We build packaging-line machinery and sell it to small food and drink packers. They stack cases by hand, often on a different line each week, and want a robot palletizer that they can move between lines: a collaborative arm on a cabinet pedestal.

1. Load and reach: 20 kg including the gripper, at 1700 mm.
2. Work: one pallet on each side, 1219 × 1016 × 140 mm. Cases are up to 400 × 300 × 250 mm, stacked to 1.6 m above the floor, at five a minute. Our gripper is 150 mm high. Positions must repeat within 0.5 mm.
3. People work beside it without a fence. It must notice contact, stop on command and hold its load if the power fails. ISO 10218-1 and ISO/TS 15066 apply.
4. Moving: one driver lifts it from the side on tines of 125 × 45 mm, 490 mm apart between centres. Ready to move, it stays within 1.9 m long, 1.5 m wide, 2.6 m high and 550 kg. Floors are concrete and may be drilled.
5. Supply: 120 V single phase from a 20 A circuit, 1730 W at most.
6. Surroundings: indoors, with outside surfaces wiped down wet every day. The arm must reach IP54.
7. Gripper connection: ISO 9409-1-50-4-M6, two eight-pole M8 sockets with 24 V and 2.5 A in all, and an 8 mm air hose.
8. Operators must see from across the hall which pallet needs attention, and run the machine standing at the pedestal.
9. Volume: 150 a year. This is a premium product. Safety and uptime come before price, but a small packer must still earn it back.
10. Our shop: we are machine builders with two fitters and one hoist for this line. We can't pay for large permanent casting dies at this volume.

**Design reasoning**

**What the pallets ask of the arm**

1. **An arm, not a gantry.** A gantry over both pallets would be about 2.7 m wide (2 × 1346 mm to the pallets' outer edges) and would have to come apart for every move. A six-axis arm folds up over its pedestal.

2. **Shoulder at 1349 mm.** The pallet lies against the cross beam, 50 mm clear of the skid's side. The farthest full-size case's centre is then 447 mm along and 1196 mm out from the first axis, a radius of 1277 mm. With the flange facing down, the links reach 845 + 734 = 1579 mm to the wrist centre.
   - Top layer: the wrist is at 1600 + 150 + 121 = 1871 mm, 522 mm above the shoulder, and reaches √(1579² − 522²) = 1490 mm.
   - Bottom layer: the wrist is at 661 mm and reaches 1421 mm.
   - With the arm's foot at 500 mm instead of 1005 mm, the top layer's reach falls to 1199 mm and misses the far case.

**Torque at full stretch**

3. **Three drive sizes for six axes.** The payload alone asks 20 × 9.81 × 1.70 = 334 N·m of J2 and 20 × 9.81 × 0.855 = 168 N·m of J3. With the links' own weight these become about 580 and 220 N·m, estimates still to be tested. The wrist sees 20 × 9.81 × 0.121 = 24 N·m at the flange.

| | J1, J2 | J3 | J4–J6 |
|---|---|---|---|
| Needed to hold the load, N·m | 580 (J2) | 220 | 24 |
| Rated, N·m | 690 | 270 | 55 |
| Motor × ratio, N·m | 5.8 × 160 = 928 | 2.3 × 160 = 368 | 0.75 × 100 = 75 |
| Brake × ratio, N·m | 7 × 160 = 1120 | 3 × 160 = 480 | 1 × 100 = 100 |
| Gear's repeated peak limit, N·m | 1147 | 484 | 107 |

   Each brake holds the load, yet its nominal static torque stays under the gear's limit. For J3 that is by only 4 N·m, so the brakes' highest torque must still be checked against the gears' limit for rare stops. J2 lifting at 80°/s needs 580 × 1.40 = 810 W at the joint, or about 1200 W with the losses of gear and motor, an estimate still to be tested. The 48 V supply gives 48 × 27 = 1296 W, so the other joints must go slowly during such a lift.

4. **Strain wave gears.** A planetary gear with 3 arcminutes of play would let the flange wander 1.5 mm at 1700 mm, against the 0.5 mm allowed. Strain wave gears also leave room for a hollow shaft. Each joint has one encoder on the motor and one on the output.

5. **A torque sensor in every joint.** Sensing contact from motor current is cheaper. But if gear friction drifts by 10 % of J2's rating, 69 N·m, it hides 69 / 1.7 = 41 N at the hand. The sensor sits between gear and output, and a crossed roller bearing takes the bending. J4 gets a larger bearing than J5 and J6, because the payload alone tilts it by 196 N × 0.75 m = 147 N·m.

**Links that a small foundry can make**

6. **Eight sand castings in A356-T6.** Walls run from 12 mm at the base to 4.5 mm at the last wrist housing. Permanent dies are ruled out, and welded housings would need many fitted pieces. Each drive is a cartridge that slides into its casting from the seam, so the precise fits are on turned pieces and machined mouths.

7. **A tube between two castings.** A one-piece upper arm would need a mould and a machine for 845 mm between axes. A 6061-T6 tube, Ø116 × 5 and 535 mm long, joins two short housings. Even with J2's whole 580 N·m, bending is 12.5 MPa. The twelve countersinks leave 61 % of the circumference, so it is about 20 MPa there. The holes' notch effect may triple that to 60 MPa, under the 95 MPa or so that 6061-T6 bears in fatigue. Stiffness matters more: the payload's bending of the tube lowers the flange by about 0.9 mm.

8. **Forearm bent sideways by 185 mm.** The wrist joint stands beside the forearm's end, and the bend brings the wrist centre back onto the roll axis.

**A pedestal that moves but doesn't tip**

9. **A steel stand inside a stainless shell.** The cabinet is 2 mm 304 for wet wiping. Its roof would flex under the arm, so it carries none of it. Four 60 × 60 × 4 posts and 20 mm plates of painted S235 do. An aluminium column rises through the roof with 4 mm clear all round, closed by lip seals.

10. **Anchored feet.** The line through the outer feet passes 403 mm from J1. Taking the weight at J1, it restores 450 × 9.81 × 0.403 = 1780 N·m, about three times the stretched arm's 580. The cabinet's weight lies toward the door, where the base is narrower, which costs a few per cent. A full braking stop may reach about 2130 N·m, an estimate still to be tested. Holding that by weight with a factor of 1.5 takes about 808 kg, over the limit. A second wide beam at the door end would block pallets coming in from that end. So each of the six feet has a lug, turned in for transport and bolted to the floor for work. At that factor they must hold 1.5 × 2130 − 1780 = 1415 N·m, and the feet's strength in pull has still to be confirmed. Each lug needs a switch that only a tightened anchor bolt closes, and the controller must keep the motors off whenever one of the six is open.

11. **Fork pockets open below.** They are 190 mm wide, 490 mm apart and 80 mm high above the floor, which leaves 35 mm over a 45 mm tine.

**Power, stops and hoses**

12. **One bus through the joints.** Eleven wires run from driver to driver through cable tubes of Ø18 and Ø10 bore. Motor power is separate from the logic supply. Two stop lines each remove torque and close the brakes, while encoders and gripper stay alive.

13. **Air outside.** An 8 mm hose and a 4.2 mm bundle don't fit a 10 mm bore side by side. The hose runs in a strapped conduit with loops at the joints.

14. **Controls at the door end.** A sloping console carries the buttons and the pendant. There is one stack light for each pallet, and two sensors look for each pallet through slots in the skid. The lights stand on 800 mm poles, so their lenses begin at 860 + 794 + 55 = 1709 mm, 109 mm above a full stack. On 92 mm poles their tops would be at 1.18 m, and a stack would hide them from some directions. The poles stand 798 − 33 − 647 = 118 mm beyond the pallets' ends, and the controller must bar the space round them. Cases therefore arrive over the cross beam, and the arm leans forward to one pallet and backward to the other, as J2 and J3 allow. It never swings across the door end, and its elbow housing stays on the side away from the poles. It tips over from one pallet to the other without a load.

**Making 150 a year**

- Skid, cabinet and console: 304 sheet and plate, laser-cut, folded where needed and welded, with sawn and tapped bars in the skid. Edges that hands meet are broken.
- Stand: plasma-cut plate and sawn tube, drilled, welded and coated.
- Castings: cored, heat-treated, machined at their openings and painted.
- Drive pieces: mostly turned and drilled; shaft journals and cable tubes are ground.
- Joint covers and shoulder cap: moulded PC-ABS. Six moulds are a lot for this volume, so the joint covers' screw seats run out over the dome and need no slides.
- Bought: motors, gear sets, bearings, brakes, seals, controller, switchgear, pendant, lights and sensors.

**Putting it together**

1. Weld the skid, then fit bars, feet and pallet sensors.
2. Bolt the stand to the deck; add ballast, electrical panel and controller.
3. Lower the welded shell over them with the hoist and bolt it from below.
4. Fit the column and mounting plate from above, then console, lights and door.
5. Build each cartridge on the bench. Assemble the arm from the base outward, threading the bus as it grows.
6. Close the covers, hoist the arm on, drive its four M12 screws and strap on the conduit.

For service, four screws release the cover of any joint from J2 to J6 and expose its driver. J1's driver lies above the lid in the base's foot, so the arm must come off first. The controller's two screws face the door.

**Check against the brief**

- 20 kg at 1700 mm: met on calculated torque, with J2 at 580 of 690 N·m; the link weights are to be confirmed. With the hand pointing sideways, J5's 55 N·m holds 20 kg only if its centre lies within about 150 mm of the flange, so a full gripper must hang down.
- Pallets and 1.6 m stack: reach met for full-size cases, 1490 mm at the top and 1421 mm at the bottom for 1277 needed. It is missed for some small ones: a 200 × 150 × 100 mm case in the bottom layer's far corner needs 1384 mm, and the arm reaches 1338 mm there. A 150 mm spacer above the gripper must raise the wrist, which then reaches √(1579² − 688²) = 1421 mm there and 1429 mm at the top, so a pallet may stand up to 40 mm too far out. J2 must carry its weight too, and much smaller cases still miss the far corner, since a longer spacer would cost reach at the top; the buyer must be asked whether there are any. Clearance between forearm and stack is to be tested.
- Five cases a minute: to be tested. Two 110° swings take 2.2 s of the 12 s at full speed, but contact limits and the motors' 27 A limit may slow them. If contact limits do, an area scanner on the socket provided must allow more speed while nobody is near.
- Repeating within 0.5 mm: to be tested.
- Contact, stops and both standards: to be tested. Running only while anchored: missed; how a switch sits on each lug and is wired to the controller's safety inputs has to be worked out. Holding without power: met for the arm by the brakes' static torque, 1120 N·m for J2's 580; the gripper must keep its own grip without 24 V.
- Tines: met, 190 × 80 mm pockets for 125 × 45 mm. Size: met, 1.71 × 1.32 × 2.29 m of 1.9 × 1.5 × 2.6 m, over handle, lifting eyes and folded elbow.
- 550 kg: met by estimate, at about 450 kg.
- 120 V, 1730 W: met at rated load, 14.4 A × 120 V = 1728 W. The 48 V supply's 60 A peaks would take 48 × 60 = 2880 W if the mains fed them, so the controller must be set to slow the arm before its motors take more than the supply's rated 27 A; what short peaks still draw from the mains is to be tested.
- Arm to IP54: to be tested, once the base's lid has a gasket, which isn't in the model yet. The cabinet's own rating isn't established.
- Wet wiping: to be tested.
- Gripper connection: met for flange and sockets, with 3 A at 24 V for the 2.5 A needed. The air hose's free run from the forearm's end past the wrist has still to be laid out.
- Controls at the pedestal: met, on a desk 0.92 to 1.01 m above the floor. Lights seen across a hall: met for height, with every lens above a 1.6 m stack; how far they are seen is to be tested, and so is the arm's way past the poles and from one pallet to the other.
- 150 a year, two fitters and one hoist: to be tested. No large permanent dies: met.
- Uptime: not shown; the life of gears, bearings and twisting wires must be worked out.
- Price: not costed, so whether a small packer earns it back is open too.

Trade-offs I accept: the machine must not work unanchored; the conduit limits J1 to half a turn each way and J4 to a quarter turn. Not settled: joint travel has no hard stops, so ISO 10218-1 asks for safety-rated software limits, which the controller must be shown to have.

Open points, none of them in the model that follows:
- Needed before release: anchor switches, the gasket of the base's lid, the air hose's run past the wrist, safe travel limits, the cost, and all sums and tests named above.
- May follow: the gripper's spacer, once the buyer's smallest case is known.

design.py (build123d, millimetres) builds the pieces and their assembly, and ends with product, the parts list, where each made piece names the folder of its shop programs. Its other words: bodies: what moves as one, the first standing still; joins: how the copies of a body hold; joints: a tree, each at 0 in the pose drawn; stops: copies that meet at the end of a range; couples: gears, screws, belts and cables; cables: drawn only; order: each copy with the way it comes from, and how far; show: about six seconds of the product at work; yearly: how many are made in a year; spec: the ratings, loads, sizes and flows of such a product; drives: what moves each axis; tools: tool points with their payload; harnesses: wires and cables with their ends, holds and runs, cut to length. Part 1 of 4:

FILE: design.py
"""Relocatable collaborative palletizer: a six-axis arm (20 kg, 1700 mm) on a stainless cabinet and a fork-lift skid."""

import math
from functools import cache

from build123d import *


class Sizes:
    """A group of named sizes."""

    def __init__(self, **sizes):
        self.__dict__.update(sizes)


# ================================================================ sizes: axes
FOOT_Z = 1005  # the arm's mounting face above the floor
SHOULDER_HEIGHT, UPPER_ARM, FOREARM, HAND = 344, 845, 734, 121
ELBOW_ANGLE, WRIST_ANGLE = 158, 10  # parked for transport
BASE_HEIGHT = 208
J2_SEAM_X, TUBE_X, J3_SEAM_X, ROLL_X, J5_SEAM_X, FOREARM_END_X = -138, -224, -142, -10, -116, -195  # sideways steps
J4_SEAM, J6_SEAM = 105, 72  # from the elbow axis and from the wrist centre
SEAM_R = {1: 93, 2: 104, 3: 71, 4: 58, 5: 46, 6: 44}
SEAM_GAP, BAND_T, LEAD_IN, FIT = 0.5, 0.6, 0.4, 0.04  # FIT comes off turned pilots and bonded seats, a cartridge's play where it enters a casting
EDGE_BREAK, BAND_BREAK = 0.4, 0.2  # the chamfer on cut edges that a hand meets, and on the thin seam rings

# ================================================================ sizes: standard parts
PITCH = {2: 0.4, 2.5: 0.45, 3: 0.5, 4: 0.7, 5: 0.8, 6: 1, 8: 1.25, 10: 1.5, 12: 1.75, 24: 3}
CLEAR = {2: 2.4, 2.5: 2.9, 3: 3.4, 4: 4.5, 5: 5.5, 6: 6.6, 8: 9, 10: 11, 12: 13.5}
CAP_HEAD = {2.5: (4.5, 2), 3: (5.5, 2.5), 4: (7, 3), 5: (8.5, 4), 6: (10, 5), 8: (13, 6), 10: (16, 8), 12: (18, 10)}  # head, key
SMALL_KEY = {3: 2, 4: 2.5, 5: 3, 6: 4, 8: 5}
NUT = {5: (8, 4.7), 6: (10, 5.2), 8: (13, 6.8)}  # ISO 4032: across flats, height
WELD_NUT = {6: (11, 5), 12: (19, 10), 24: (36, 21.5)}  # DIN 929; the M24 is a plain nut
BOARD_T, CORD = 1.6, 1.5  # circuit boards, and the cord of all O-rings

# ================================================================ sizes: joint cartridges
# rings: (bore, diameter) of the pole tracks; readers: the radius between a ring's master and nonius track, and which of these is the outer one
BIG_ENCODER = Sizes(name="L", d=80, bore=23, circle=72, screw=3, pillar=8, motor_ring=(28.5, 41), output_ring=(50, 64), readers={"MOTOR": (17.08, "nonius"), "OUT": (28.76, "master")}, plug_r=36.4)
SMALL_ENCODER = Sizes(name="S", d=51, bore=14, circle=44, screw=2.5, pillar=7, motor_ring=(20, 34), output_ring=(20, 34), readers={"MOTOR": (13.48, "master"), "OUT": (13.48, "master")}, plug_r=21.2)
ENCODER_ANGLE, PILLAR_ANGLE, BRAKE_SCREW_ANGLE = 270, 60, 30
SPACER, PILLAR_STUD, READER_GAP, RING_T = 5, 12, 1.3, 1.5  # READER_GAP: a reader of 0.9 and 0.4 of air
# plugs: (radius, angle) of the pins; notches: (angle, width) where a lead comes past the edge
# lying: headers that lie on the board, with the way they face, how far their plugs reach, and the spacing of their pegs
LARGE_DRIVER = Sizes(name="L", d=144, encoder=BIG_ENCODER, bore=20, notch_r=60, lead_r=65, bundles=(6.4, 6.4), rise={"brake": 8, "sensor": 7, "encoder": 7},
                     plugs={"bus in": (20.5, 0), "bus out": (52, 225), "motor": (46, 124), "brake": (52, 315), "sensor": (20, 75), "encoder": (52, ENCODER_ANGLE)},
                     lying={"bus in": (0, 28, 21), "bus out": (45, 28, 21), "motor": (30, 33, 11.4)},
                     notches={"bus in": (0, 16), "motor": (80, 20), "brake": (315, 8), "encoder": (ENCODER_ANGLE, 8)})
MEDIUM_DRIVER = Sizes(name="M", d=93, encoder=BIG_ENCODER, bore=20, notch_r=41, lead_r=45, bundles=(6.4, 4.2), rise={"bus in": 24, "bus out": 16, "motor": 17, "brake": 8, "sensor": 7, "encoder": 7},
                      plugs={"bus in": (22, 0), "bus out": (18, 240), "motor": (16, 120), "brake": (33, 222), "sensor": (20, 60), "encoder": (34, ENCODER_ANGLE)}, lying={},
                      notches={"bus in": (0, 14), "motor": (120, 14), "brake": (222, 8), "encoder": (ENCODER_ANGLE, 8)})
SMALL_DRIVER = Sizes(name="S", d=64, encoder=SMALL_ENCODER, bore=12, notch_r=26.5, lead_r=29.6, bundles=(4.2, 4.2), rise={"bus in": 16, "bus out": 16, "motor": 10, "brake": 8, "sensor": 7, "encoder": 7},
                     plugs={"bus in": (14, 0), "bus out": (12.5, 228), "motor": (11.5, 120), "brake": (22.5, 222), "sensor": (15.2, 56), "encoder": (22.5, ENCODER_ANGLE)}, lying={},
                     notches={"bus in": (0, 10), "motor": (120, 8), "brake": (222, 7), "encoder": (ENCODER_ANGLE, 7)})
PEG_REACH, PEG_D = 10.05, 3  # of Mini-Fit and Mega-Fit headers, from the middle of their pins
HEAT_BLOCK = Sizes(angle=158, r=55, size=(22, 44), pad=30, pad_t=2.5, squeeze=0.4, screws=[(4, -14), (4, 2)], screw_l=30, board_screw=(2, 15))
PILOT, SHIM, SEAT_FIT = 1.5, 0.15, 0.01
WAVE_SPRING = Sizes(t=0.3, free=1.5, fitted=0.7, play=0.6)  # it preloads the rotor's bearings
SNAP = Sizes(t=1.2, groove=1.3, play=0.02, depth=0.4, width=1.8, land=1)  # the rings that fix the front rotor bearing
DISC = Sizes(at=2, t=2.5, air=0.1, play=0.08)  # the brake disc: its place behind the motor housing, its air on each face, its play on the hub
DRAW, LINK_KEY = 0.3, Sizes(d=4, length=6, depth=4, z=4, slot=5)  # DRAW: a link screw's seat lies so much nearer the joint than the screw
RIM_COUNT, HUB_COUNT, RETAINER_COUNT = 12, 8, 4
NIP = 0.12  # a bearing retainer lies on its outer ring and stands so far off the gear case until its screws are tightened
CORNER_GLAND = 1.4 * CORD  # the chamfer in which an O-ring seals a link to its flange
BUS_NETS = ["+48V", "+48V", "+48V", "AUX", "CANH", "STOP_A", "GND", "GND", "GND", "STOP_B", "CANL"]
TOOL_BUS_NETS, BRAKE_NETS = ["AUX", "GND", "CANH", "CANL"], ["STOP_A", "BRAKE"]
PHASES = {"L": "UVWUVW", "M": "UUVVWW", "S": "UUVVWW"}  # the motor plugs' pins
SENSOR_NETS, ENCODER_NETS = ["+3V3", "GND", "TORQUE_A", "TORQUE_B"], ["+5V", "GND", "SCK", "MOSI", "MISO", "CS_MOTOR", "CS_OUT"]
AMPLIFIER_TAPE, AMPLIFIER_LEAD_ANGLE, AMPLIFIER_LEAD_HOLE = 0.8, 135, 7
SENSOR_BUNDLE, TOOL_BUNDLE = 1.7, 2.5


class Cartridge(Sizes):
    """One size of joint drive. Its stations are depths behind the seam; drive is the size whose motor, gear and brake it has."""

    def __init__(self, **sizes):
        super().__init__(**{"drive": self} | sizes)
        self.heads_at = 1 + self.mount  # the mounting screws bear on the retainer here
        self.case_at = self.roller_at + PILOT
        self.roller_end = self.roller_at + self.roller_w
        self.cup_at = self.sensor_at + self.sensor_t
        self.cup_end = self.cup_at + self.cup_l
        self.plate_at = self.cup_end - PILOT
        self.spline_at = self.plate_at - self.spline_w
        self.tube_seal_at = self.spline_at - self.tube_seal_w - 0.5
        self.front_at = self.cup_end + 2.5 + self.shaft_seal_w  # front rotor bearing
        self.housing_at = self.plate_at + self.plate_t
        self.stack_at = self.front_at + self.ball_w + 3
        self.stack_end = self.stack_at + self.stack_l
        self.rear_at = self.stack_end + self.winding + 1.5  # rear rotor bearing
        self.brake_at = self.rear_at + self.ball_w + 2.5
        self.brake_end = self.brake_at + self.brake_l
        self.encoder_at = self.brake_end + SPACER  # the motor's ring turns before this board, the output's behind it
        self.motor_ring_at = self.encoder_at - READER_GAP - RING_T
        self.hub_end = self.motor_ring_at + 1
        self.shaft_end = self.hub_end - self.tube_ball_w - 0.8
        self.ring_at = self.encoder_at + BOARD_T + READER_GAP
        self.ring_end = self.ring_at + RING_T + 1
        self.driver_at = self.encoder_at + BOARD_T + self.driver.encoder.pillar
        self.gauge_at = (self.hub_d / 2 + 1.5, (self.spoke + self.slit) / 4)  # at the root of a spoke, beside its slit
        self.tube_z = self.drive.pocket_z - BOARD_T - 1.2
        self.spigot_h = self.band + 3
        self.radial_z = self.band - self.radial / 2 - 0.5


# rated and peak stay under the sets' limits for average and repeated peak torque: 819 and 1147, 281 and 484, 64 and 107 N m
BIG_SHAFT = dict(shaft=30, shaft_bore=23, seat=28, flat=1, middle=33.5, ball="ball bearing 6806-2RS 30x42x7", ball_d=42, ball_w=7, land=37, waves=5,
                 shaft_seal=40, shaft_seal_w=4, tube=20, tube_bore=18, tube_seal_w=4, tube_ball="ball bearing 6704-2RS 20x27x4", tube_ball_d=27, tube_ball_w=4,
                 square=(31, 37), winding=6, lead_hole=9, lead_r=22, ratio=160)
LARGE = Cartridge(name="L", joints=(1, 2), gear=45, play=0.13, band=14, spigot=150, pocket=126, pocket_z=4.5, web_at=5, neck=130, seal=145, seal_w=7, radial=8, count=12,
                  flange=177, seat_at=31, mount=6, mount_circle=166, mount_l=35, retainer_l=12, body=150, case_bore=125, stack=6, stack_circle=136, stack_screw_l=45,
                  roller="SX011824", roller_at=10, roller_d=150, race=135, roller_bore=120, roller_w=16, ledge=140, rim=8, rim_circle=108, rim_l=35, rim_bore=92,
                  sensor_at=17, sensor_t=13, hub_d=70, hub_bore=30, hub=10, hub_circle=54, hub_l=16, spoke=18, slit=5, cup_d=114, cup_l=57, spline_w=19,
                  plate_t=8, housing_t=7, housing_d=122, stator=115, magnet=74, stack_l=22, brake_d=86, brake_l=16, brake_screw=4, brake_screw_l=25,
                  motor_nm=5.8, watts=1500, brake_nm=7, rated=690, peak=1100, driver=LARGE_DRIVER,
                  grams=dict(stator=1250, rotor=560, cam=800, cup=310, spline=1000, roller=370, brake=590, disc=70), **BIG_SHAFT)
MEDIUM = Cartridge(name="M", joints=(3,), gear=32, play=0.11, band=12, spigot=110, pocket=92, pocket_z=4, web_at=4, neck=95, seal=110, seal_w=5, radial=6, count=16,
                   flange=132, seat_at=23, mount=4, mount_circle=123, mount_l=25, retainer_l=10, body=112, case_bore=90, stack=4, stack_circle=98, stack_screw_l=35,
                   roller="SX011818", roller_at=7, roller_d=115, race=102, roller_bore=90, roller_w=13, ledge=106, rim=5, rim_circle=78, rim_l=25, rim_bore=65,
                   sensor_at=15, sensor_t=9, hub_d=53, hub_bore=27, hub=8, hub_circle=40, hub_l=12, spoke=13, slit=3, cup_d=82, cup_l=42, spline_w=14,
                   plate_t=7, housing_t=6, housing_d=90, stator=85, magnet=52, stack_l=18, brake_d=82, brake_l=14, brake_screw=4, brake_screw_l=20,
                   motor_nm=2.3, watts=750, brake_nm=3, rated=270, peak=480, driver=MEDIUM_DRIVER,
                   grams=dict(stator=620, rotor=165, cam=300, cup=150, spline=440, roller=190, brake=380, disc=45), **BIG_SHAFT)
SMALL = Cartridge(name="S", joints=(5, 6), gear=20, play=0.09, band=9, spigot=68, pocket=54, pocket_z=3, web_at=4, neck=53, seal=62, seal_w=4, radial=5, count=8,
                  flange=82, seat_at=18, mount=3, mount_circle=76, mount_l=20, retainer_l=10, body=69, case_bore=54, stack=3, stack_circle=60, stack_screw_l=25,
                  roller="RA5008", roller_at=7, roller_d=66, race=57, roller_bore=50, roller_w=8, ledge=60, rim=3, rim_circle=44.5, rim_l=25, rim_bore=38,
                  sensor_at=13, sensor_t=7, hub_d=29, hub_bore=15, hub=4, hub_circle=22, hub_l=10, spoke=8, slit=2, cup_d=50, cup_l=29, spline_w=8,
                  plate_t=6, housing_t=4, housing_d=54, stator=50, magnet=30, stack_l=20, brake_d=52, brake_l=12, brake_screw=3, brake_screw_l=16,
                  motor_nm=0.75, watts=250, brake_nm=1, rated=55, peak=105, driver=SMALL_DRIVER,
                  grams=dict(stator=200, rotor=58, cam=68, cup=62, spline=110, roller=40, brake=115, disc=14),
                  shaft=17, shaft_bore=13, seat=16, flat=0.5, middle=19.5, ball="BEARING 6803", ball_d=26, ball_w=5, land=22, waves=3,
                  shaft_seal=25, shaft_seal_w=3, tube=12, tube_bore=10, tube_seal_w=3, tube_ball="ball bearing 6701-2RS 12x18x4", tube_ball_d=18, tube_ball_w=4,
                  square=(19, 23), winding=4, lead_hole=7, lead_r=13.5, ratio=100)
# J4 has the small drive behind a larger output bearing, which takes 210 N m of tilt from the loaded forearm
ROLL = Cartridge(**vars(SMALL) | dict(name="R", joints=(4,), play=0.11, band=12, spigot=90, pocket=74, pocket_z=4, neck=75, seal=85, radial=6, count=12,
                                      flange=110, seat_at=21, mount=4, mount_circle=102, mount_l=25, body=94,
                                      roller="SX011814", roller_d=90, race=80, roller_bore=70, roller_w=10, ledge=83, rim=4, rim_circle=62, grams=dict(roller=90)))
SIZE = {j: c for c in (LARGE, MEDIUM, ROLL, SMALL) for j in c.joints}
CUP_BOSS = 4  # thickness of the flexspline under its screws

# ================================================================ sizes: links
# barrel: (depth behind the seam, radius), closed by a low crown; split: where the cover begins; rebate: the radius that it sits on
# neck: (height above the joint's axis, depth of its middle, half length, half width); it ends on a joint's flange ("on") or in a spigot
# collar: a seam round the neck, so far from its end; flank: a seam along each side (height, from depth, to depth)
TUBE_D, TUBE_WALL = 116, 5
ROOT = Sizes(joint=2, wall=10, barrel=[(0, SEAM_R[2]), (50, 105), (110, 101), (165, 92), (210, 79), (246, 60)], crown=8, edge=20, split=212, rebate=70, blend=8, collar=20, flank=(40, 28, 188),
             neck=[(0, 104, 90, 90), (45, 105, 97, 89), (85, 104, 97, 85), (120, 96, 86, 78), (145, 88, 72, 70), (160, J2_SEAM_X - TUBE_X, 66, 66)],
             on=None, spigot=Sizes(d=TUBE_D - 2 * TUBE_WALL, play=0.3, length=42, bore=86, screw=5, screw_l=12, count=12, at=24, outer=TUBE_D))
HEAD = Sizes(joint=3, wall=7, barrel=[(0, SEAM_R[3]), (50, 72), (110, 69), (160, 61), (193, 50)], crown=6, edge=15, split=170, rebate=52, blend=4, collar=20, flank=None,
             neck=[(0, 85, 72, 58), (45, 86, 79, 63), (80, 85, 76, 65), (115, 83, 67, 64), (150, J3_SEAM_X - TUBE_X, 62, 62)],
             on=None, spigot=ROOT.spigot)
ELBOW = Sizes(joint=4, wall=6, barrel=[(0, SEAM_R[4]), (50, 61), (105, 60), (160, 51), (196, 39)], crown=5, edge=9, split=174, rebate=40, blend=3, collar=None, flank=None,
              neck=[(0, 103, 54, 50), (45, 104, 63, 55), (85, J4_SEAM, 68, 65), (ROLL_X - J3_SEAM_X - MEDIUM.band, J4_SEAM, SEAM_R[3], SEAM_R[3])], on=3)
WRIST = Sizes(joint=5, wall=5, barrel=[(0, SEAM_R[5]), (35, 54), (80, 57), (130, 50), (172, 35)], crown=5, edge=12, split=136, rebate=42, blend=4, collar=None, flank=None,
              neck=[(0, 77, 50, 47), (45, 77, 51, 46), (72, 78, 45, 43), (95, J5_SEAM_X - FOREARM_END_X, 40, 40)],
              on=None, spigot=Sizes(d=68, play=0.15, length=20, bore=52, screw=4, screw_l=12, count=6, at=10, outer=80))
KNUCKLE = Sizes(joint=6, wall=4.5, barrel=[(0, SEAM_R[6]), (45, 45), (90, 45), (125, 41), (157, 30)], crown=4, edge=12, split=119, rebate=37.5, blend=3, collar=None, flank=None,
                neck=[(0, J6_SEAM, 38, 38), (45, J6_SEAM, 39, 39), (72, J6_SEAM, 42, 42), (ROLL_X - J5_SEAM_X - SMALL.band, J6_SEAM, SEAM_R[5], SEAM_R[5])], on=5)
DRAFT = math.tan(math.radians(0.8))  # of the moulded covers
COVER = Sizes(wall=3, lap=12, gap=0.2, play=0.3, screw=3, count=4, turn=45, screw_at=4.5, rim=4.5, gland_at=8, gland_w=2.2, gland_depth=0.9)
GATE_POCKET = Sizes(w=10, depth=0.6, reach=3.5)  # in a moulding's rim, between two screws: the gate's stub stays inside it
BASE = Sizes(flare=[(14, 119), (45, 107), (85, 98), (135, 94), (BASE_HEIGHT, SEAM_R[1])], wall=12, bolt_circle=212, pocket_d=22, pocket_z=22,
             dowel=8, lid_d=172, lid_t=2, lid_circle=160, mouth=148, socket_z=34, socket_pad=123)
# Column, mounting plate and base each go over two dowels: a reamed hole places the piece, and a slot that points at the hole clocks it
DOWEL_SLOT = Sizes(w=BASE.dowel + FIT, length=BASE.dowel + 3)
SHOULDER = Sizes(rows=[(LARGE.band, 0, SEAM_R[1], 0), (75, 0, 94, 0), (140, 1, 93, 6), (192, 6, 88, 15), (224, 12, 80, 22)],  # (height, x, radius, slant)
                 stub=[(0, 74, 72), (50, 92, 84), (90, 101, 96), (-J2_SEAM_X - LARGE.band, SEAM_R[2], SEAM_R[2])],  # (distance from J1, half height, half width)
                 wall=12, mouth=112, seal=118, screw_circle=132, trim=9, crown=9, blend=5, tie_z=125)
CAP_SCREWS = 6  # they hold the shoulder's flat cap down on its O-ring all round
FOREARM_L = FOREARM - J4_SEAM - WRIST.neck[-1][0]
FOREARM_STEP = ROLL_X - FOREARM_END_X
FOREARM_ROWS = [(ROLL.band, 0, SEAM_R[4]), (50, 2, 57), (120, 14, 54), (200, 42, 49), (295, 92, 43), (390, 146, 39),
                (460, 175, 39), (505, FOREARM_STEP - 1, 40), (FOREARM_L, FOREARM_STEP, 40)]  # (length, sideways step, radius)
FOREARM_WALL = 6
# tool flange to ISO 9409-1-50-4-M6
TOOL = Sizes(d=82, face=HAND - J6_SEAM, rim=63, rim_h=6, recess=31.5, recess_h=6, circle=50, room=60, floor=36, board_d=56, board_circle=42, spacer=4, socket_z=19, plug_r=16)
TOOL_PAD = Sizes(size=(20, 10), t=4.5, at=(-16, -1))  # squeezed under the tool board, it takes the 24 V converter's heat to the flange

# joint frames: z out of the cartridge at the seam, x along the housing's neck
SHOULDER_Z = FOOT_Z + SHOULDER_HEIGHT
ELBOW_AT = Vector(ROLL_X, 0, SHOULDER_Z + UPPER_ARM)
FOREARM_WAY = Vector(0, 0, 1).rotate(Axis.X, -ELBOW_ANGLE)
TOOL_WAY = FOREARM_WAY.rotate(Axis.X, -WRIST_ANGLE)
WRIST_AT = ELBOW_AT + FOREARM_WAY * FOREARM
FRAME = {
    1: Pos(0, 0, FOOT_Z + BASE_HEIGHT),
    2: Plane((J2_SEAM_X, 0, SHOULDER_Z), (0, 0, 1), (1, 0, 0)).location,
    3: Plane((J3_SEAM_X, 0, ELBOW_AT.Z), (0, 0, -1), (1, 0, 0)).location,
    4: Plane(ELBOW_AT + FOREARM_WAY * J4_SEAM, (-1, 0, 0), FOREARM_WAY).location,
    5: Plane((J5_SEAM_X, WRIST_AT.Y, WRIST_AT.Z), -FOREARM_WAY, (1, 0, 0)).location,
    6: Plane(WRIST_AT + TOOL_WAY * J6_SEAM, (-1, 0, 0), TOOL_WAY).location,
}
TUBE_Z = SHOULDER_Z + ROOT.neck[-1][0]
TUBE_L = UPPER_ARM - ROOT.neck[-1][0] - HEAD.neck[-1][0]

# ================================================================ sizes: pedestal
SKID = Sizes(t=5, z0=10, z1=135, x1=898, half=280, beam_x=(-748, -572), beam_half=570, pockets=(-65, 425), pocket_w=190, pocket_z=80,
             bar=30, bar_z=30, foot_y=245, tip_y=535, eye_z=78, slot=(72, 14), slot_z=60, side_slot_x=-510, beam_slot_y=410)
BEAM_LEADS = Sizes(hole=20, bore=18, z=100)  # the lined hole by which two sensors' leads leave the cross beam
TIE_BARS = [SKID.beam_x[1] + 30, *(x + side * (SKID.pocket_w / 2 + 28) for x in SKID.pockets for side in (-1, 1)), SKID.x1 - 28]
CABINET = Sizes(t=2, r=3, x0=-330, x1=890, half=250, top=860, flange=30, skirt=22, screws_x=(-250, 250, 810), screw_y=232)
CABINET_L, CABINET_X = CABINET.x1 - CABINET.x0, (CABINET.x0 + CABINET.x1) / 2
WALL_H = CABINET.top - CABINET.t - CABINET.r - SKID.z1
WALL_Z = SKID.z1 + WALL_H / 2
VENT = Sizes(x=12, z=666, size=194, cut=177, t=9, louvres=13)
DOOR_VENT = Sizes(y=50, z=315, size=148, cut=125, t=26, louvres=9)
EMBLEM = Sizes(x=224, z=716, size=164, pitch=136, stand_off=8)
DOOR = Sizes(half=216, z=(165, 770), depth=14, rim=12, gasket=6, lap=24, hinge_y=224, hinges_z=(260, 675), swing=182, latch_y=-160, latches_z=(345, 520),
             isolator=(0, 690), reset=(45, 510))
STAND = Sizes(t=20, floor_x=(-290, 850), half=210, post=60, wall=4, post_at=170, bolts_x=(-255, 245, 825), ballast=(270, 400), ballast_count=4, gap=4)
RISER = Sizes(d=376, h=86, t=3, column=250, hole=258, bore=170, circle=BASE.bolt_circle, plate_d=330, plate_t=20, weep=(14, 5), weep_angles=(20, 200),
              tongue=(205, 210, 40))  # tongue: reach, angle, radius
DRUM_ANGLE = 359.9  # leaves the root gap of its seam
COLUMN_Z = CABINET.top - CABINET.t - STAND.gap  # the column stands on the stand, free of the cabinet
COLUMN_H = FOOT_Z - RISER.plate_t - COLUMN_Z
CONSOLE = Sizes(x1=886, half=140, front=55, desk=122, desk_angle=52, rest=115, rest_angle=64, roof=72, floor_t=5, screws=(130, 230))
BUTTONS = {"Stop button": (-28, -95), "Start button": (28, -95), "Pause button": [(28, y) for y in (-10, 45, 100)], "Pallet button": [(-28, y) for y in (45, 100)]}  # on the desk
LIGHT = Sizes(x=798, y=198, d=66, pole=794, base=55, lens=54, cap=12, pole_d=25, socket=10, spigot_d=56, spigot=5)
PENDANT = Sizes(w=264, h=190, t=32, gland=(668, -212))
CONTROLLER = Sizes(size=(525, 290, 390), at=(540, -50), lugs=(440, 310))
CONTROLLER_SOCKETS = {  # on its top: plug, (x, y) from its middle, mouth
    "Feed": ("C19", (90, 110), (36, 29)), "24 V": ("pluggable 5.08 2", (0, 110), (12, 16)), "Arm cable": ("M23", (-210, 70), (29, 29)), "Pendant": ("M12 12", (20, -110), (16, 16)),
    "Fan": ("pluggable 3.81 2", (-190, -110), (9, 12)), "Light 1": ("pluggable 3.81 4", (230, -110), (17, 12)), "Light 2": ("pluggable 3.81 5", (230, 110), (21, 12)),
    "Stop": ("pluggable 5.08 4", (170, -50), (22, 16)), "Buttons": ("pluggable 3.81 12", (170, 30), (48, 12)), "Reset": ("pluggable 3.81 3", (230, 70), (13, 12)),
    "Pallet sensors": ("pluggable 5.08 12", (-210, -60), (63, 16)), "Infeed": ("pluggable 3.81 6", (-210, -25), (25, 12)), "Scanner": ("pluggable 3.81 8", (-210, 10), (33, 12)),
}
PANEL = Sizes(x=590, y=200, w=400, h=560, foot=50, rail_z=640, rail_l=340)
END_GLANDS = {"Conduit gland": (32, 26, -130, 185), "Arm cable gland": (25, 14, 110, 230), "Mains gland": (20, 11, 195, 230)}  # thread, cable, y, z
CELL_SOCKETS = {"Infeed socket": (5, -30, 420), "Scanner socket": (8, 20, 420)}  # on the end wall: poles, y, z
AIR = Sizes(y=-130, z=480, hose=8)  # the air unit on the end wall
PALLET_EYE = Sizes(d=12, length=50, nose=16, back=24, cable=4.3, gland=(-230, -40))  # back: its bracket's place behind the skid's face
PANEL_HOLE, PANEL_KEY = 22.3, (3.2, 13)  # IEC 60947-5-1: the hole, and the width and reach of its keyway
LATCH_HOLE = (22.5, 20.2)  # quarter-turn cut-out: diameter, across its flats
HOSE_D, STRAP_W, STRAP_T = 26, 16, 4

# ================================================================ common features
UP = (Align.CENTER, Align.CENTER, Align.MIN)
DOWN = (Align.CENTER, Align.CENTER, Align.MAX)
FLIP = Rot(180, 0, 0)
UNDERSIDE, TOP = 0, -1


def chamfered(corners):
    """An outline (r, z) in which each corner that has a third number is chamfered by it."""
    points = []
    for before, corner, after in zip(corners[-1:] + corners, corners, corners[1:] + corners[:1]):
        if len(corner) == 2:
            points.append(corner)
            continue
        for other in (before, after):
            share = corner[2] / math.dist(corner[:2], other[:2])
            points.append((corner[0] + (other[0] - corner[0]) * share, corner[1] + (other[1] - corner[1]) * share))
    return points


def outline_edges(plate, *faces):
    """The outer edges of a plate's top or underside."""
    return [edge for k in faces for edge in plate.faces().sort_by()[k].outer_wire().edges()]


def half_section(corners):
    """The sketch of a turned outline, to be revolved about Z."""
    with BuildSketch(Plane.XZ) as sketch:
        with BuildLine():
            Polyline(chamfered(corners), close=True)
        make_face()
    return sketch.sketch


def ring_section(bore, d, z0, z1):
    return half_section([(bore / 2, z0), (d / 2, z0), (d / 2, z1), (bore / 2, z1)])


def polar(r, angle, z=0):
    return Vector(r * math.cos(math.radians(angle)), r * math.sin(math.radians(angle)), z)


def bolt_circle(d, count, z, start=None, down=False):
    """Places on a circle, their z pointing out of the face; they straddle the x axis unless a start is given."""
    start = 180 / count if start is None else start
    return [Pos(polar(d / 2, start + k * 360 / count, z)) * (FLIP if down else Location()) for k in range(count)]


def radial_places(r, count, z, start=0):
    """Places round a cylinder, their z pointing outward."""
    return [Rot(0, 0, start + k * 360 / count) * Pos(r, 0, z) * Rot(0, 90, 0) for k in range(count)]


def plain(places, d, depth, sink=0, ream=False, flat=False):
    return Sizes(places=places, d=d, depth=depth, sink=sink, ream=ream, flat=flat, tap=0, pitch=0, thread=0)


def tapped(places, d, thread, through=False):
    """Tapped holes; blind ones are drilled three pitches deeper than their thread."""
    depth = thread if through else thread + 3 * PITCH[d]
    return Sizes(places=places, d=round(d - PITCH[d], 2), depth=depth, sink=0, ream=False, flat=False, tap=d, pitch=PITCH[d], thread=thread)


def fine_tapped(places, d, pitch, thread, depth):
    return Sizes(places=places, d=d - pitch, depth=depth, sink=0, ream=False, flat=False, tap=d, pitch=pitch, thread=thread)


def countersunk(places, d, depth):
    return plain(places, CLEAR[d], depth, sink=2.24 * d + 0.6)


def drill(*sets):
    """Cuts sets of holes in the piece that is being built."""
    for holes in sets:
        with Locations(*holes.places):
            Cylinder(holes.d / 2, holes.depth, align=DOWN, mode=Mode.SUBTRACT)
            if holes.tap:
                Cylinder(holes.tap / 2, holes.thread, align=DOWN, mode=Mode.SUBTRACT)
            if holes.sink:
                with Locations((0, 0, 0.5)):
                    Cone(1, holes.sink / 2 + 0.5, holes.sink / 2 - 0.5, align=DOWN, mode=Mode.SUBTRACT)


def dowel_seats(places, depth):
    """The hole and the slot in a piece that goes over two dowels."""
    return Sizes(hole=plain(places[:1], BASE.dowel, depth, ream=True), slot=places[1], depth=depth)


def dowel_slot(seats):
    with BuildSketch(seats.slot) as slot:
        SlotOverall(DOWEL_SLOT.length, DOWEL_SLOT.w, seats.slot.position.get_angle(Vector(1, 0, 0)))
    return slot.sketch


# ================================================================ standard parts
def hexagon(flats, z=0):
    with BuildSketch(Plane.XY.offset(z)) as sketch:
        RegularPolygon(flats / 2, 6, major_radius=False)
    return sketch.sketch


@cache
def make_cap_screw(d, length):
    head, key = CAP_HEAD[d]
    with BuildPart() as screw:
        Cylinder(head / 2, d, align=UP)
        Cylinder(d / 2, length, align=DOWN)
        extrude(hexagon(key, d), -0.55 * d, mode=Mode.SUBTRACT)
    return screw.part


def make_hexagon_bolt(d, length):
    with BuildPart() as bolt:
        extrude(hexagon(NUT[d][0]), 2 * d / 3)
        Cylinder(d / 2, length, align=DOWN)
    return bolt.part


@cache
def make_countersunk_screw(d, length):
    with BuildPart() as screw:
        revolve(half_section([(0, 0), (1.12 * d, 0), (d / 2, -0.62 * d), (d / 2, -length), (0, -length)]), Axis.Z)
        extrude(hexagon(SMALL_KEY[d]), -0.44 * d, mode=Mode.SUBTRACT)
    return screw.part


@cache
def make_button_screw(d, length):
    with BuildPart() as screw:
        with BuildSketch(Plane.XZ):
            with BuildLine():
                Polyline((0.4 * d, 0.55 * d), (0, 0.55 * d), (0, -length), (d / 2, -length), (d / 2, 0), (0.95 * d, 0), (0.95 * d, 0.1 * d))
                RadiusArc((0.4 * d, 0.55 * d), (0.95 * d, 0.1 * d), d)
            make_face()
        revolve(axis=Axis.Z)
        extrude(hexagon(SMALL_KEY[d], 0.55 * d), -0.33 * d, mode=Mode.SUBTRACT)
    return screw.part


@cache
def make_nut(d, flats=None, height=None):
    flats, height = (flats, height) if flats else NUT[d]
    with BuildPart() as nut:
        extrude(hexagon(flats), height)
        Hole(d / 2)
    return nut.part


@cache
def make_ring(bore, d, width):
    """A plain ring on z = 0: a spacer, a washer, a magnet ring."""
    with BuildPart() as ring:
        revolve(ring_section(bore, d, 0, width), Axis.Z)
    return ring.part


def make_ball_race(seat, race, width):
    """One ring of a ball bearing; the balls are a ridge on the inner ring, in a groove of the outer."""
    with BuildPart() as ring:
        r, ball = race / 2, width / 4
        revolve(half_section([(seat / 2, 0), (r, 0), (r, ball), (r + ball, 2 * ball), (r, 3 * ball), (r, width), (seat / 2, width)]), Axis.Z)
    return ring.part


def make_o_ring(bore, cord):
    with BuildPart() as ring:
        Torus((bore + cord) / 2, cord / 2)
    return ring.part


def make_cone_screw(d, length):
    """ISO 4027, a set screw with a cone point."""
    with BuildPart() as screw:
        revolve(half_section([(0, 0), (d / 2, 0, d / 16), (d / 2, 3 * d / 8 - length), (d / 8, -length), (0, -length)]), Axis.Z)
        extrude(hexagon(d / 2), -0.4 * d, mode=Mode.SUBTRACT)
    return screw.part


def make_snap_ring(bore):
    with BuildPart() as ring:
        revolve(ring_section(bore, bore + 2 * SNAP.width, 0, SNAP.t), Axis.Z, 335)
    return ring.part


def make_wave_spring(c):
    """One open turn of waved strip at its free height, about z = 0."""
    w, count = WAVE_SPRING, 8 * c.waves
    with BuildPart() as spring:
        for angle in (360 * k / count for k in range(count)):
            with BuildSketch(Plane.XZ.rotated((0, 0, angle))):
                with Locations((c.land / 2, (w.free - w.t) / 2 * math.sin(math.radians(c.waves * angle)))):
                    Rectangle((c.ball_d - w.play - c.land) / 2, w.t, align=(Align.MIN, Align.CENTER))
        loft()
    return spring.part


def make_grommet(hole, *bundles):
    """A split rubber grommet that grips bundles, each (diameter, x)."""
    with BuildPart() as grommet:
        revolve(half_section([(0, -BOARD_T), (hole / 2, -BOARD_T), (hole / 2, 0), (hole / 2 + 0.7, 0), (hole / 2 + 0.7, BOARD_T, 0.4), (0, BOARD_T)]), Axis.Z)
        for d, x in bundles:
            with Locations((x, 0)):
                Hole(d / 2)
    return grommet.part


def make_cable_bush(hole, bore):
    with BuildPart() as bush:
        r = hole / 2 - 0.05
        revolve(half_section([(bore / 2, -BOARD_T), (r, -BOARD_T), (r, 0), (r + 0.7, 0), (r + 0.7, 0.8), (bore / 2, 0.8, 0.5)]), Axis.Z)
    return bush.part


def make_lip_seal(bore, d, width):
    with BuildPart() as seal:
        r, lip, t = d / 2, bore / 2, min(1, (d - bore) / 7)
        revolve(half_section([(r, 0), (r, width), (lip + t, width), (lip, 1), (lip, 0.4), (lip + 0.8 * t, 0.4), (lip + 1.8 * t, width - 1), (r - t, width - 1), (r - t, 0)]), Axis.Z)
    return seal.part


@cache
def make_pillar(d, height):
    """Hexagon pillar with a stud below and a tapped hole above."""
    with BuildPart() as pillar:
        extrude(hexagon(d + 2), height)
        Cylinder(d / 2, PILLAR_STUD, align=DOWN)
        drill(plain([Pos(0, 0, height)], d, height - 1.5))
    return pillar.part


# ================================================================ joint cartridge: made pieces, in the joint's frame
def output_flange_outline(c):
    """Its skirt reaches into the output bearing and is faced so that neck and torque sensor nip the inner ring by 0.02."""
    spigot, pilot, bore = (c.spigot - c.play) / 2, (c.roller_bore - SEAT_FIT) / 2, c.tube_bore / 2 + 0.25
    bush, bush_end, skirt, seat = c.driver.bore / 2, c.pocket_z - BOARD_T - 0.2, max(c.rim_bore, c.rim_circle - CLEAR[c.rim] - 3) / 2, (c.tube + FIT) / 2
    return [(bore, bush_end), (bush, bush_end), (bush, c.pocket_z), (c.pocket / 2, c.pocket_z), (c.pocket / 2, c.spigot_h, LEAD_IN), (spigot, c.spigot_h, CORNER_GLAND), (spigot, 0, LEAD_IN),
            (c.neck / 2, 0), (c.neck / 2, -c.roller_at, LEAD_IN), (pilot, -c.roller_at), (pilot, -c.sensor_at, LEAD_IN), (skirt, -c.sensor_at), (skirt, -c.web_at),
            (seat, -c.web_at, LEAD_IN), (seat, c.tube_z), (bore, c.tube_z)]


def link_screw_places(c, r):
    return radial_places(r, c.count, c.radial_z, 180 / c.count)


def cone_seat(c):
    """The width of the seat that a link screw's point wedges into, drawing the link's shoulder down on the flange's face."""
    return c.radial - PITCH[c.radial] + DRAW


def output_flange_holes(c):
    r = (c.spigot - c.play) / 2
    return [plain(bolt_circle(c.rim_circle, RIM_COUNT, c.pocket_z), CLEAR[c.rim], c.pocket_z + c.sensor_at),
            plain([Pos(polar(c.lead_r, AMPLIFIER_LEAD_ANGLE, c.pocket_z))], AMPLIFIER_LEAD_HOLE, c.pocket_z + c.web_at),
            plain([Pos(0, 0, -DRAW) * p for p in link_screw_places(c, r)], 2, c.radial / 2, sink=cone_seat(c)),
            plain(radial_places(c.spigot / 2, 1, LINK_KEY.z), LINK_KEY.d, LINK_KEY.depth, ream=True)]


def make_output_flange(c):
    with BuildPart() as flange:
        revolve(half_section(output_flange_outline(c)), Axis.Z)
        drill(*output_flange_holes(c))
    return flange.part


def retainer_outline(c):
    """It holds the output seal, is centred by the output bearing and nips its outer ring. Its recess has room to close as the screws dish it."""
    collar, flange, recess, sole = (c.mount_circle - CAP_HEAD[c.mount][0] - 1) / 2, c.flange / 2 - 0.2, (c.roller_d + NIP) / 2, NIP - c.case_at
    return [(c.seal / 2, -1, LEAD_IN), (collar, -1), (collar, -c.heads_at), (flange, -c.heads_at), (flange, sole, LEAD_IN), (recess, sole, LEAD_IN),
            (recess, -c.roller_at), (c.ledge / 2, -c.roller_at), (c.ledge / 2, -1 - c.seal_w), (c.seal / 2, -1 - c.seal_w)]


def retainer_holes(c):
    """For the mounting screws, and for the four that hold it until the cartridge is mounted."""
    return [plain(places, CLEAR[c.mount], c.case_at - c.heads_at)
            for places in (bolt_circle(c.mount_circle, c.count, -c.heads_at), bolt_circle(c.mount_circle, RETAINER_COUNT, -c.heads_at, 0))]


def make_bearing_retainer(c):
    with BuildPart() as retainer:
        revolve(half_section(retainer_outline(c)), Axis.Z)
        drill(*retainer_holes(c))
    return retainer.part


def gear_case_outline(c):
    body, flange, wall = c.body / 2, (c.flange - c.play) / 2, -c.seat_at - 3
    waist = [] if c.drive is c else [(body, wall - 5, LEAD_IN), (c.drive.body / 2, wall - 5)]
    return [(c.roller_d / 2, -c.case_at, LEAD_IN), (flange, -c.case_at, LEAD_IN), (flange, -c.seat_at, 0.8), (body, -c.seat_at), *waist, (c.drive.body / 2, -c.spline_at, LEAD_IN),
            (c.case_bore / 2, -c.spline_at, LEAD_IN), (c.case_bore / 2, wall), (c.ledge / 2, wall), (c.ledge / 2, -c.roller_end), (c.roller_d / 2, -c.roller_end)]


def gear_case_holes(c):
    flange_t, thread = c.seat_at - c.case_at, c.stack_screw_l - c.housing_t - c.plate_t - c.spline_w + 2 * PITCH[c.stack]
    return [plain(bolt_circle(c.mount_circle, c.count, -c.case_at), CLEAR[c.mount], flange_t),
            tapped(bolt_circle(c.mount_circle, RETAINER_COUNT, -c.case_at, 0), c.mount, c.retainer_l - c.case_at + c.heads_at + 2 * PITCH[c.mount]),
            tapped(bolt_circle(c.stack_circle, c.drive.count, -c.spline_at, down=True), c.stack, thread)]


def make_gear_case(c):
    with BuildPart() as case:
        revolve(half_section(gear_case_outline(c)), Axis.Z)
        drill(*gear_case_holes(c))
    return case.part


def torque_sensor_outline(c):
    """Its bore takes the flexspline's pilot, and before that the O-ring round the cable tube."""
    bore, gland, pilot, recess = c.tube / 2 + 0.3, c.tube / 2 + 0.8 * CORD, (c.roller_bore - SEAT_FIT) / 2, PILOT + 0.1 - c.cup_at
    return [(bore, -c.sensor_at, LEAD_IN), (pilot, -c.sensor_at, LEAD_IN), (pilot, -c.roller_end), (c.neck / 2, -c.roller_end), (c.neck / 2, -c.cup_at, LEAD_IN),
            (c.hub_bore / 2, -c.cup_at, LEAD_IN), (c.hub_bore / 2, recess), (gland, recess), (gland, recess + CORNER_GLAND), (bore, recess + CORNER_GLAND)]


def torque_sensor_holes(c):
    return [tapped(bolt_circle(c.rim_circle, RIM_COUNT, -c.cup_at, down=True), c.rim, c.sensor_t, through=True),
            tapped(bolt_circle(c.hub_circle, HUB_COUNT, -c.cup_at, down=True), c.hub, c.sensor_t, through=True)]


def torque_sensor_windows(c):
    """Four windows between hub and rim, and a slit in each of the spokes that they leave."""
    inner, outer = c.hub_d / 2, c.rim_bore / 2 - 0.3
    with BuildSketch() as windows:
        Circle(outer)
        Circle(inner, mode=Mode.SUBTRACT)
        Rectangle(c.rim_bore, c.spoke, mode=Mode.SUBTRACT)
        Rectangle(c.spoke, c.rim_bore, mode=Mode.SUBTRACT)
        fillet(windows.vertices(), c.slit / 2 + 0.6)
        with PolarLocations((inner + outer) / 2, 4):
            SlotOverall(outer - inner, c.slit + 0.2)
    return windows.sketch


def make_torque_sensor(c):
    with BuildPart() as sensor:
        revolve(half_section(torque_sensor_outline(c)), Axis.Z)
        extrude(Pos(0, 0, -c.cup_at) * torque_sensor_windows(c), c.sensor_t, mode=Mode.SUBTRACT)
        drill(*torque_sensor_holes(c))
    return sensor.part


def bearing_plate_outline(c):
    """It holds the front rotor bearing against its shoulder in retaining compound, so the gear's thrust can't push the motor's ring onto its reader."""
    floor, pilot, hub, end = -c.cup_end - 1, (c.stator - FIT) / 2, c.ball_d / 2 + 2, -c.front_at - c.ball_w - SNAP.groove - SNAP.land
    bore = c.ball_d / 2 + SEAT_FIT
    return [(c.land / 2, floor - c.shaft_seal_w), (c.shaft_seal / 2, floor - c.shaft_seal_w), (c.shaft_seal / 2, floor, LEAD_IN), (c.case_bore / 2, floor),
            (c.case_bore / 2, -c.plate_at, LEAD_IN), (c.body / 2, -c.plate_at, LEAD_IN), (c.body / 2, -c.housing_at, LEAD_IN), (pilot, -c.housing_at),
            (pilot, -c.housing_at - 2, LEAD_IN), (hub, -c.housing_at - 2), (hub, end), (bore, end, 0.3), (bore, -c.front_at), (c.land / 2, -c.front_at)]


def snap_grooves(c):
    """Before the front rotor bearing on the shaft, and behind it in the plate: (bore, diameter, from, to). Their spare width lies under the bearing."""
    before, behind = SNAP.t + SNAP.play - c.front_at, -c.front_at - c.ball_w - SNAP.t - SNAP.play
    return Sizes(shaft=(c.shaft - 2 * SNAP.depth, c.shaft + 1, before - SNAP.groove, before), plate=(c.ball_d - 1, c.ball_d + 2 * SNAP.depth, behind, behind + SNAP.groove))


def bearing_plate_holes(c):
    return [plain(bolt_circle(c.stack_circle, c.count, -c.housing_at, down=True), CLEAR[c.stack], c.plate_t)]


def make_bearing_plate(c):
    with BuildPart() as plate:
        revolve(half_section(bearing_plate_outline(c)), Axis.Z)
        revolve(ring_section(*snap_grooves(c).plate), Axis.Z, mode=Mode.SUBTRACT)
        drill(*bearing_plate_holes(c))
    return plate.part


def motor_housing_outline(c):
    flange, seat = -c.housing_at - c.housing_t, -c.rear_at - c.ball_w - WAVE_SPRING.fitted
    return [(c.stator / 2, -c.housing_at, LEAD_IN), (c.body / 2 - 0.25, -c.housing_at, LEAD_IN), (c.body / 2 - 0.25, flange, LEAD_IN), (c.housing_d / 2, flange),
            (c.housing_d / 2, -c.brake_at, LEAD_IN), (c.land / 2, -c.brake_at), (c.land / 2, seat), (c.ball_d / 2, seat), (c.ball_d / 2, -c.rear_at, LEAD_IN),
            (c.stator / 2 - 1, -c.rear_at), (c.stator / 2 - 1, -c.stack_end), (c.stator / 2, -c.stack_end)]


def motor_housing_holes(c):
    wall = c.brake_at - c.rear_at
    for_block = [tapped([heat_block_frame(c) * Pos(*at) for at in HEAT_BLOCK.screws], 4, wall, through=True)] if c is LARGE else []
    return [plain(radial_places(c.housing_d / 2, 1, c.lead_hole / 2 + 0.5 - c.rear_at, c.driver.notches["motor"][0]), c.lead_hole, (c.housing_d - c.stator) / 2 + 2),
            plain(bolt_circle(c.stack_circle, c.count, -c.housing_at), CLEAR[c.stack], c.housing_t),
            tapped(bolt_circle(c.brake_d - 10, 3, -c.brake_at, BRAKE_SCREW_ANGLE, down=True), c.brake_screw, wall, through=True), *for_block]


def make_motor_housing(c):
    with BuildPart() as housing:
        revolve(half_section(motor_housing_outline(c)), Axis.Z)
        drill(*motor_housing_holes(c))
    return housing.part


def rotor_journals(c):
    """Diameter (k5), from and to along z: they are ground."""
    *_, groove_from, groove_to = snap_grooves(c).shaft
    return [(c.shaft + 0.01, z0, z1) for z0, z1 in ((groove_to, -c.cup_end), (-c.front_at - c.ball_w, groove_from), (-c.brake_at - 1, -c.rear_at))]


def rotor_shaft_outline(c, stock=0):
    bore, seat, journal, middle = c.shaft_bore / 2, (c.seat - FIT) / 2, rotor_journals(c)[0][0] / 2 + stock, (c.middle - FIT) / 2
    shoulder, end = -c.front_at - c.ball_w, -c.shaft_end
    return [(bore, -c.spline_at), (seat, -c.spline_at, LEAD_IN), (seat, -c.cup_end), (journal, -c.cup_end, 0.2), (journal, shoulder), (middle, shoulder),
            (middle, shoulder - 1), (middle + 1.5, shoulder - 1), (middle + 1.5, -c.stack_at), (middle, -c.stack_at), (middle, -c.rear_at, LEAD_IN),
            (journal, -c.rear_at), (journal, -c.brake_at - 1, 0.2), (seat, -c.brake_at - 1), (seat, end, LEAD_IN), (bore, end)]


def rotor_shaft_flats(c):
    """From and to along z: they drive the wave generator and the brake's hub."""
    return [(-c.cup_end, -c.spline_at), (-c.shaft_end, -c.brake_at - 1)]


def make_rotor_shaft(c):
    with BuildPart() as shaft:
        revolve(half_section(rotor_shaft_outline(c)), Axis.Z)
        revolve(ring_section(*snap_grooves(c).shaft), Axis.Z, mode=Mode.SUBTRACT)
        for z0, z1 in rotor_shaft_flats(c):
            with Locations((c.seat / 2, 0, z0)):
                Box(2 * c.flat, c.seat, z1 - z0, align=UP, mode=Mode.SUBTRACT)
    return shaft.part


def make_cable_tube(c):
    """It turns with the output, shields the wires from the rotor and carries the output's magnet ring; a seal and a bearing of the rotor run on it."""
    with BuildPart() as tube:
        revolve(half_section([(c.tube_bore / 2, c.tube_z), (c.tube / 2, c.tube_z, 0.3), (c.tube / 2, -c.ring_end, 0.3), (c.tube_bore / 2, -c.ring_end)]), Axis.Z)
    return tube.part


def encoder_hub_outline(c):
    """It caps the rotor shaft, holds the cable tube's bearing in retaining compound and centres the motor's magnet ring."""
    (lip, flange), r, front = c.driver.encoder.motor_ring, c.seat / 2 + 2.5, 4 - c.shaft_end
    bore, web = c.tube_ball_d / 2 + SEAT_FIT, c.tube_ball_d / 2 - 1.2
    return [(c.seat / 2, front, LEAD_IN), (r, front), (r, 1.5 - c.motor_ring_at), (flange / 2, 1.5 - c.motor_ring_at), (flange / 2, -c.motor_ring_at),
            ((lip - FIT) / 2, -c.motor_ring_at), ((lip - FIT) / 2, -c.hub_end), (bore, -c.hub_end, 0.3), (bore, c.tube_ball_w - c.hub_end),
            (web, c.tube_ball_w - c.hub_end), (web, -c.shaft_end), (c.seat / 2, -c.shaft_end)]


def make_encoder_hub(c):
    with BuildPart() as hub:
        revolve(half_section(encoder_hub_outline(c)), Axis.Z)
    return hub.part


def heat_block_frame(c):
    return Rot(0, 0, HEAT_BLOCK.angle) * Pos(HEAT_BLOCK.r, 0, -c.brake_at) * Rot(0, 180, 0)


HEAT_BLOCK_H = LARGE.driver_at - LARGE.brake_at
PAD_Z = HEAT_BLOCK_H - HEAT_BLOCK.pad_t + HEAT_BLOCK.squeeze
PAD_Y = (HEAT_BLOCK.pad - HEAT_BLOCK.size[1]) / 2


def heat_block_holes():
    places = [Pos(*at, PAD_Z) for at in HEAT_BLOCK.screws]
    return Sizes(screws=plain(places, CLEAR[4], PAD_Z), heads=plain(places, 7.5, 5, flat=True), board=tapped([Pos(*HEAT_BLOCK.board_screw, HEAT_BLOCK_H)], 3, 6))


def make_heat_block():
    """It stands on the motor housing of J1 and J2, and takes the heat of the driver's bridge through a gap pad."""
    with BuildPart() as block:
        Box(*HEAT_BLOCK.size, HEAT_BLOCK_H, align=UP)
        with Locations((0, PAD_Y, PAD_Z)):
            Box(HEAT_BLOCK.size[0], HEAT_BLOCK.pad, HEAT_BLOCK.pad_t, align=UP, mode=Mode.SUBTRACT)
        drill(*vars(heat_block_holes()).values())
    return block.part


def driver_outline(b):
    with BuildSketch() as outline:
        Circle(b.d / 2)
        for angle, width in b.notches.values():
            with PolarLocations(b.notch_r + 10, 1, -angle):
                RectangleRounded(20, width, 3, mode=Mode.SUBTRACT)
        Circle(b.bore / 2, mode=Mode.SUBTRACT)
    return outline.sketch


def header_pegs(b):
    """Where the pegs of the lying headers stand, seen from the motor."""
    return [polar(*b.plugs[use]) + polar(PEG_REACH, faces) + polar(side * spacing / 2, faces + 90) for use, (faces, _, spacing) in b.lying.items() for side in (-1, 1)]


def driver_screw_places(c):
    e, top = c.driver.encoder, -c.driver_at - BOARD_T
    on_block = [heat_block_frame(c) * Pos(*HEAT_BLOCK.board_screw, HEAT_BLOCK_H + BOARD_T)] if c is LARGE else []
    return bolt_circle(e.circle, 3, top, PILLAR_ANGLE, down=True) + on_block


def make_driver_board(c):
    with BuildPart() as board:
        extrude(driver_outline(c.driver), BOARD_T)
        for spots, d in (([p.position for p in driver_screw_places(c)], c.driver.encoder.screw + 0.2), (header_pegs(c.driver), PEG_D)):
            for spot in spots:
                with Locations((spot.X, -spot.Y)):
                    Hole(d / 2)
    return board.part


def make_encoder_board(e):
    with BuildPart() as board:
        Cylinder(e.d / 2, BOARD_T, align=UP)
        Hole(e.bore / 2)
        with PolarLocations(e.circle / 2, 3, PILLAR_ANGLE):
            Hole(e.screw / 2 + 0.1)
    return board.part


def make_amplifier_board(c):
    with BuildPart() as board:
        Cylinder(c.rim_bore / 2 - 0.5, BOARD_T, align=UP)
        Hole(c.tube / 2 + 0.5)
    return board.part


# ================================================================ joint cartridge: bought units, in the joint's frame
def shaft_seat(c, z):
    """The bore with a flat that fits the ends of the rotor shaft."""
    with BuildSketch(Plane.XY.offset(z)) as seat:
        Circle(c.seat / 2)
        with Locations((c.seat / 2 + FIT / 2, 0)):
            Rectangle(2 * c.flat, c.seat, mode=Mode.SUBTRACT)
    return seat.sketch


def make_roller_ring(c, seat, play):
    """One ring of the crossed roller bearing; the rollers are a ridge on the inner ring, in a vee of the outer."""
    with BuildPart() as ring:
        race, middle, vee = c.race / 2 + play, -c.roller_at - c.roller_w / 2, c.roller_w / 4
        revolve(half_section([(race, -c.roller_at), (seat / 2, -c.roller_at, 0.5), (seat / 2, -c.roller_end, 0.5), (race, -c.roller_end),
                              (race, middle - vee), (race + vee, middle), (race, middle + vee)]), Axis.Z)
    return ring.part

def make_flexspline(c):
    with BuildPart() as cup:
        bore, pilot, r, back = c.tube / 2 + 0.5, (c.hub_bore - FIT) / 2, c.cup_d / 2, -c.cup_at - CUP_BOSS
        revolve(half_section([(bore, PILOT - c.cup_at), (pilot, PILOT - c.cup_at), (pilot, -c.cup_at - SHIM), (c.hub_d / 2, -c.cup_at - SHIM), (c.hub_d / 2, back + 1),
                              (r, back + 1, 0.8), (r, -c.cup_end), (r - 1, -c.cup_end), (r - 1, back), (bore, back)]), Axis.Z)
        drill(plain(bolt_circle(c.hub_circle, HUB_COUNT, -c.cup_at), CLEAR[c.hub], CUP_BOSS))
    return cup.part


def make_friction_shim(c):
    with BuildPart() as shim:
        revolve(ring_section(c.hub_bore + 0.4, c.hub_d, -c.cup_at - SHIM, -c.cup_at), Axis.Z)
        drill(plain(bolt_circle(c.hub_circle, HUB_COUNT, -c.cup_at), CLEAR[c.hub], SHIM))
    return shim.part


def make_circular_spline(c):
    with BuildPart() as spline:
        bore, pilot, r = c.cup_d / 2 + 0.2, (c.case_bore - FIT) / 2, c.body / 2
        revolve(half_section([(bore, PILOT - c.spline_at), (pilot, PILOT - c.spline_at, LEAD_IN), (pilot, -c.spline_at), (r, -c.spline_at), (r, -c.plate_at),
                              (pilot, -c.plate_at), (pilot, -c.cup_end, LEAD_IN), (bore, -c.cup_end)]), Axis.Z)
        drill(plain(bolt_circle(c.stack_circle, c.count, -c.spline_at), CLEAR[c.stack], c.spline_w))
    return spline.part


def make_wave_generator(c):
    with BuildPart() as cam:
        revolve(ring_section(0, c.cup_d - 2.4, -c.cup_end, -c.spline_at), Axis.Z)
        revolve(ring_section(c.seat + 8, 0.7 * c.cup_d, -c.spline_at - c.spline_w / 2, -c.spline_at), Axis.Z, mode=Mode.SUBTRACT)
        revolve(ring_section(0.78 * c.cup_d, 0.9 * c.cup_d, -c.spline_at - 1.5, -c.spline_at), Axis.Z, mode=Mode.SUBTRACT)  # the gap of its thin bearing
        extrude(shaft_seat(c, -c.cup_end), c.cup_l, mode=Mode.SUBTRACT)
        revolve(ring_section(c.seat, c.seat + 8, -c.spline_at, -c.tube_seal_at), Axis.Z)  # the seat of the cable tube's seal
    return cam.part


def make_stator(c):
    """Eighteen slots, with potted end windings."""
    with BuildPart() as stator:
        bore, r = c.magnet / 2 + 0.5, (c.stator - FIT) / 2
        front, back = c.winding - c.stack_at, -c.stack_end - c.winding
        revolve(half_section([(bore, -c.stack_at), (bore + 1, -c.stack_at), (bore + 1, front, 1), (r - 2, front, 1), (r - 2, -c.stack_at), (r, -c.stack_at),
                              (r, -c.stack_end, 0.5), (r - 2, -c.stack_end), (r - 2, back, 1), (bore + 1, back, 1), (bore + 1, -c.stack_end), (bore, -c.stack_end)]), Axis.Z)
        with Locations((0, 0, -c.stack_end)), PolarLocations(bore, 18, 10):
            Box(1.6, 1.5, c.stack_l, align=UP, mode=Mode.SUBTRACT)
    return stator.part


def make_magnet_rotor(c):
    """Sixteen magnets on a steel yoke."""
    with BuildPart() as rotor:
        revolve(half_section([(c.middle / 2, -c.stack_at, 0.5), (c.magnet / 2, -c.stack_at), (c.magnet / 2, -c.stack_end), (c.middle / 2, -c.stack_end)]), Axis.Z)
        with Locations((0, 0, -c.stack_end)), PolarLocations(c.magnet / 2, 16, 10):
            Box(4, 1, c.stack_l, align=UP, mode=Mode.SUBTRACT)
    return rotor.part


def make_brake_body(c):
    """Back plate, sprung armature and coil, round the disc, drawn released."""
    e = c.driver.encoder
    with BuildPart() as brake:
        revolve(ring_section(c.square[1] + 2, c.brake_d, -c.brake_end, -c.brake_at), Axis.Z)
        revolve(ring_section(0, c.brake_d - 16, -c.brake_at - DISC.at - DISC.t - DISC.air, DISC.air - c.brake_at - DISC.at), Axis.Z, mode=Mode.SUBTRACT)
        drill(plain(bolt_circle(c.brake_d - 10, 3, -c.brake_at, BRAKE_SCREW_ANGLE), CLEAR[c.brake_screw], c.brake_l),
              plain(bolt_circle(e.circle, 3, -c.brake_end, PILLAR_ANGLE, down=True), e.screw, 6.5))
    return brake.part


def brake_square(c, z, play=0):
    with BuildSketch(Plane.XY.offset(z)) as square:
        Rectangle(c.square[0] + play, c.square[0] + play)
        Circle((c.square[1] + play) / 2, mode=Mode.INTERSECT)
    return square.sketch


def make_brake_hub(c):
    with BuildPart() as hub:
        extrude(brake_square(c, -c.brake_at - 1), -5)
        extrude(shaft_seat(c, -c.brake_end), c.brake_l, mode=Mode.SUBTRACT)
    return hub.part


def make_brake_disc(c):
    """It slides on the square hub, so that the armature presses it on the back plate and both faces hold."""
    with BuildPart() as disc:
        revolve(ring_section(0, c.brake_d - 17, -c.brake_at - DISC.at - DISC.t, -c.brake_at - DISC.at), Axis.Z)
        extrude(brake_square(c, -c.brake_end, DISC.play), c.brake_l, mode=Mode.SUBTRACT)
    return disc.part


def make_output_encoder_ring(c):
    """The pole tracks on their steel carrier, and its hub."""
    bore, d = c.driver.encoder.output_ring
    with BuildPart() as ring:
        revolve(ring_section(c.tube + FIT, d, -c.ring_end, -c.ring_at), Axis.Z)
        revolve(ring_section(c.tube + 4, bore, -c.ring_at - 1, -c.ring_at), Axis.Z, mode=Mode.SUBTRACT)
    return ring.part


def make_sensor_potting(c):
    """Soft silicone in the torque sensor's windows and slits shuts the gear's grease off from gauges and amplifier."""
    with BuildPart() as potting:
        extrude(Pos(0, 0, -c.cup_at) * torque_sensor_windows(c), c.sensor_t / 2)
        revolve(ring_section(c.hub_d + 1, c.rim_bore + 1, -c.cup_at - 0.8, -c.cup_at), Axis.Z)
    return potting.part


def make_gap_pad():
    with BuildPart() as pad:
        Box(HEAT_BLOCK.size[0], HEAT_BLOCK.pad - 1, HEAT_BLOCK.pad_t, align=UP)
    return pad.part


def make_tool_gap_pad():
    with BuildPart() as pad:
        Box(*TOOL_PAD.size, TOOL_PAD.t, align=UP)
    return pad.part


def make_bus_clip(b):
    """It sits on the edge of the driver, in its notch, and grips the bus."""
    with BuildPart() as clip, Locations((b.lead_r, 0, BOARD_T / 2)):
        Cylinder(b.lead_r - b.notch_r, BOARD_T + 2)
        with Locations((b.notch_r - b.lead_r - 1, 0)):
            Box(3, 3, BOARD_T + 2)
            with Locations((-1, 0)):
                Box(4, 3, BOARD_T, mode=Mode.SUBTRACT)
        Hole(b.bundles[0] / 2)
    return clip.part


@cache
def make_strain_gauge():
    """A full bridge on foil, with the tab that is soldered under the amplifier."""
    with BuildPart() as gauge:
        Box(4, 2, 0.3, align=UP)
        Box(2, 2, AMPLIFIER_TAPE, align=UP)
    return gauge.part
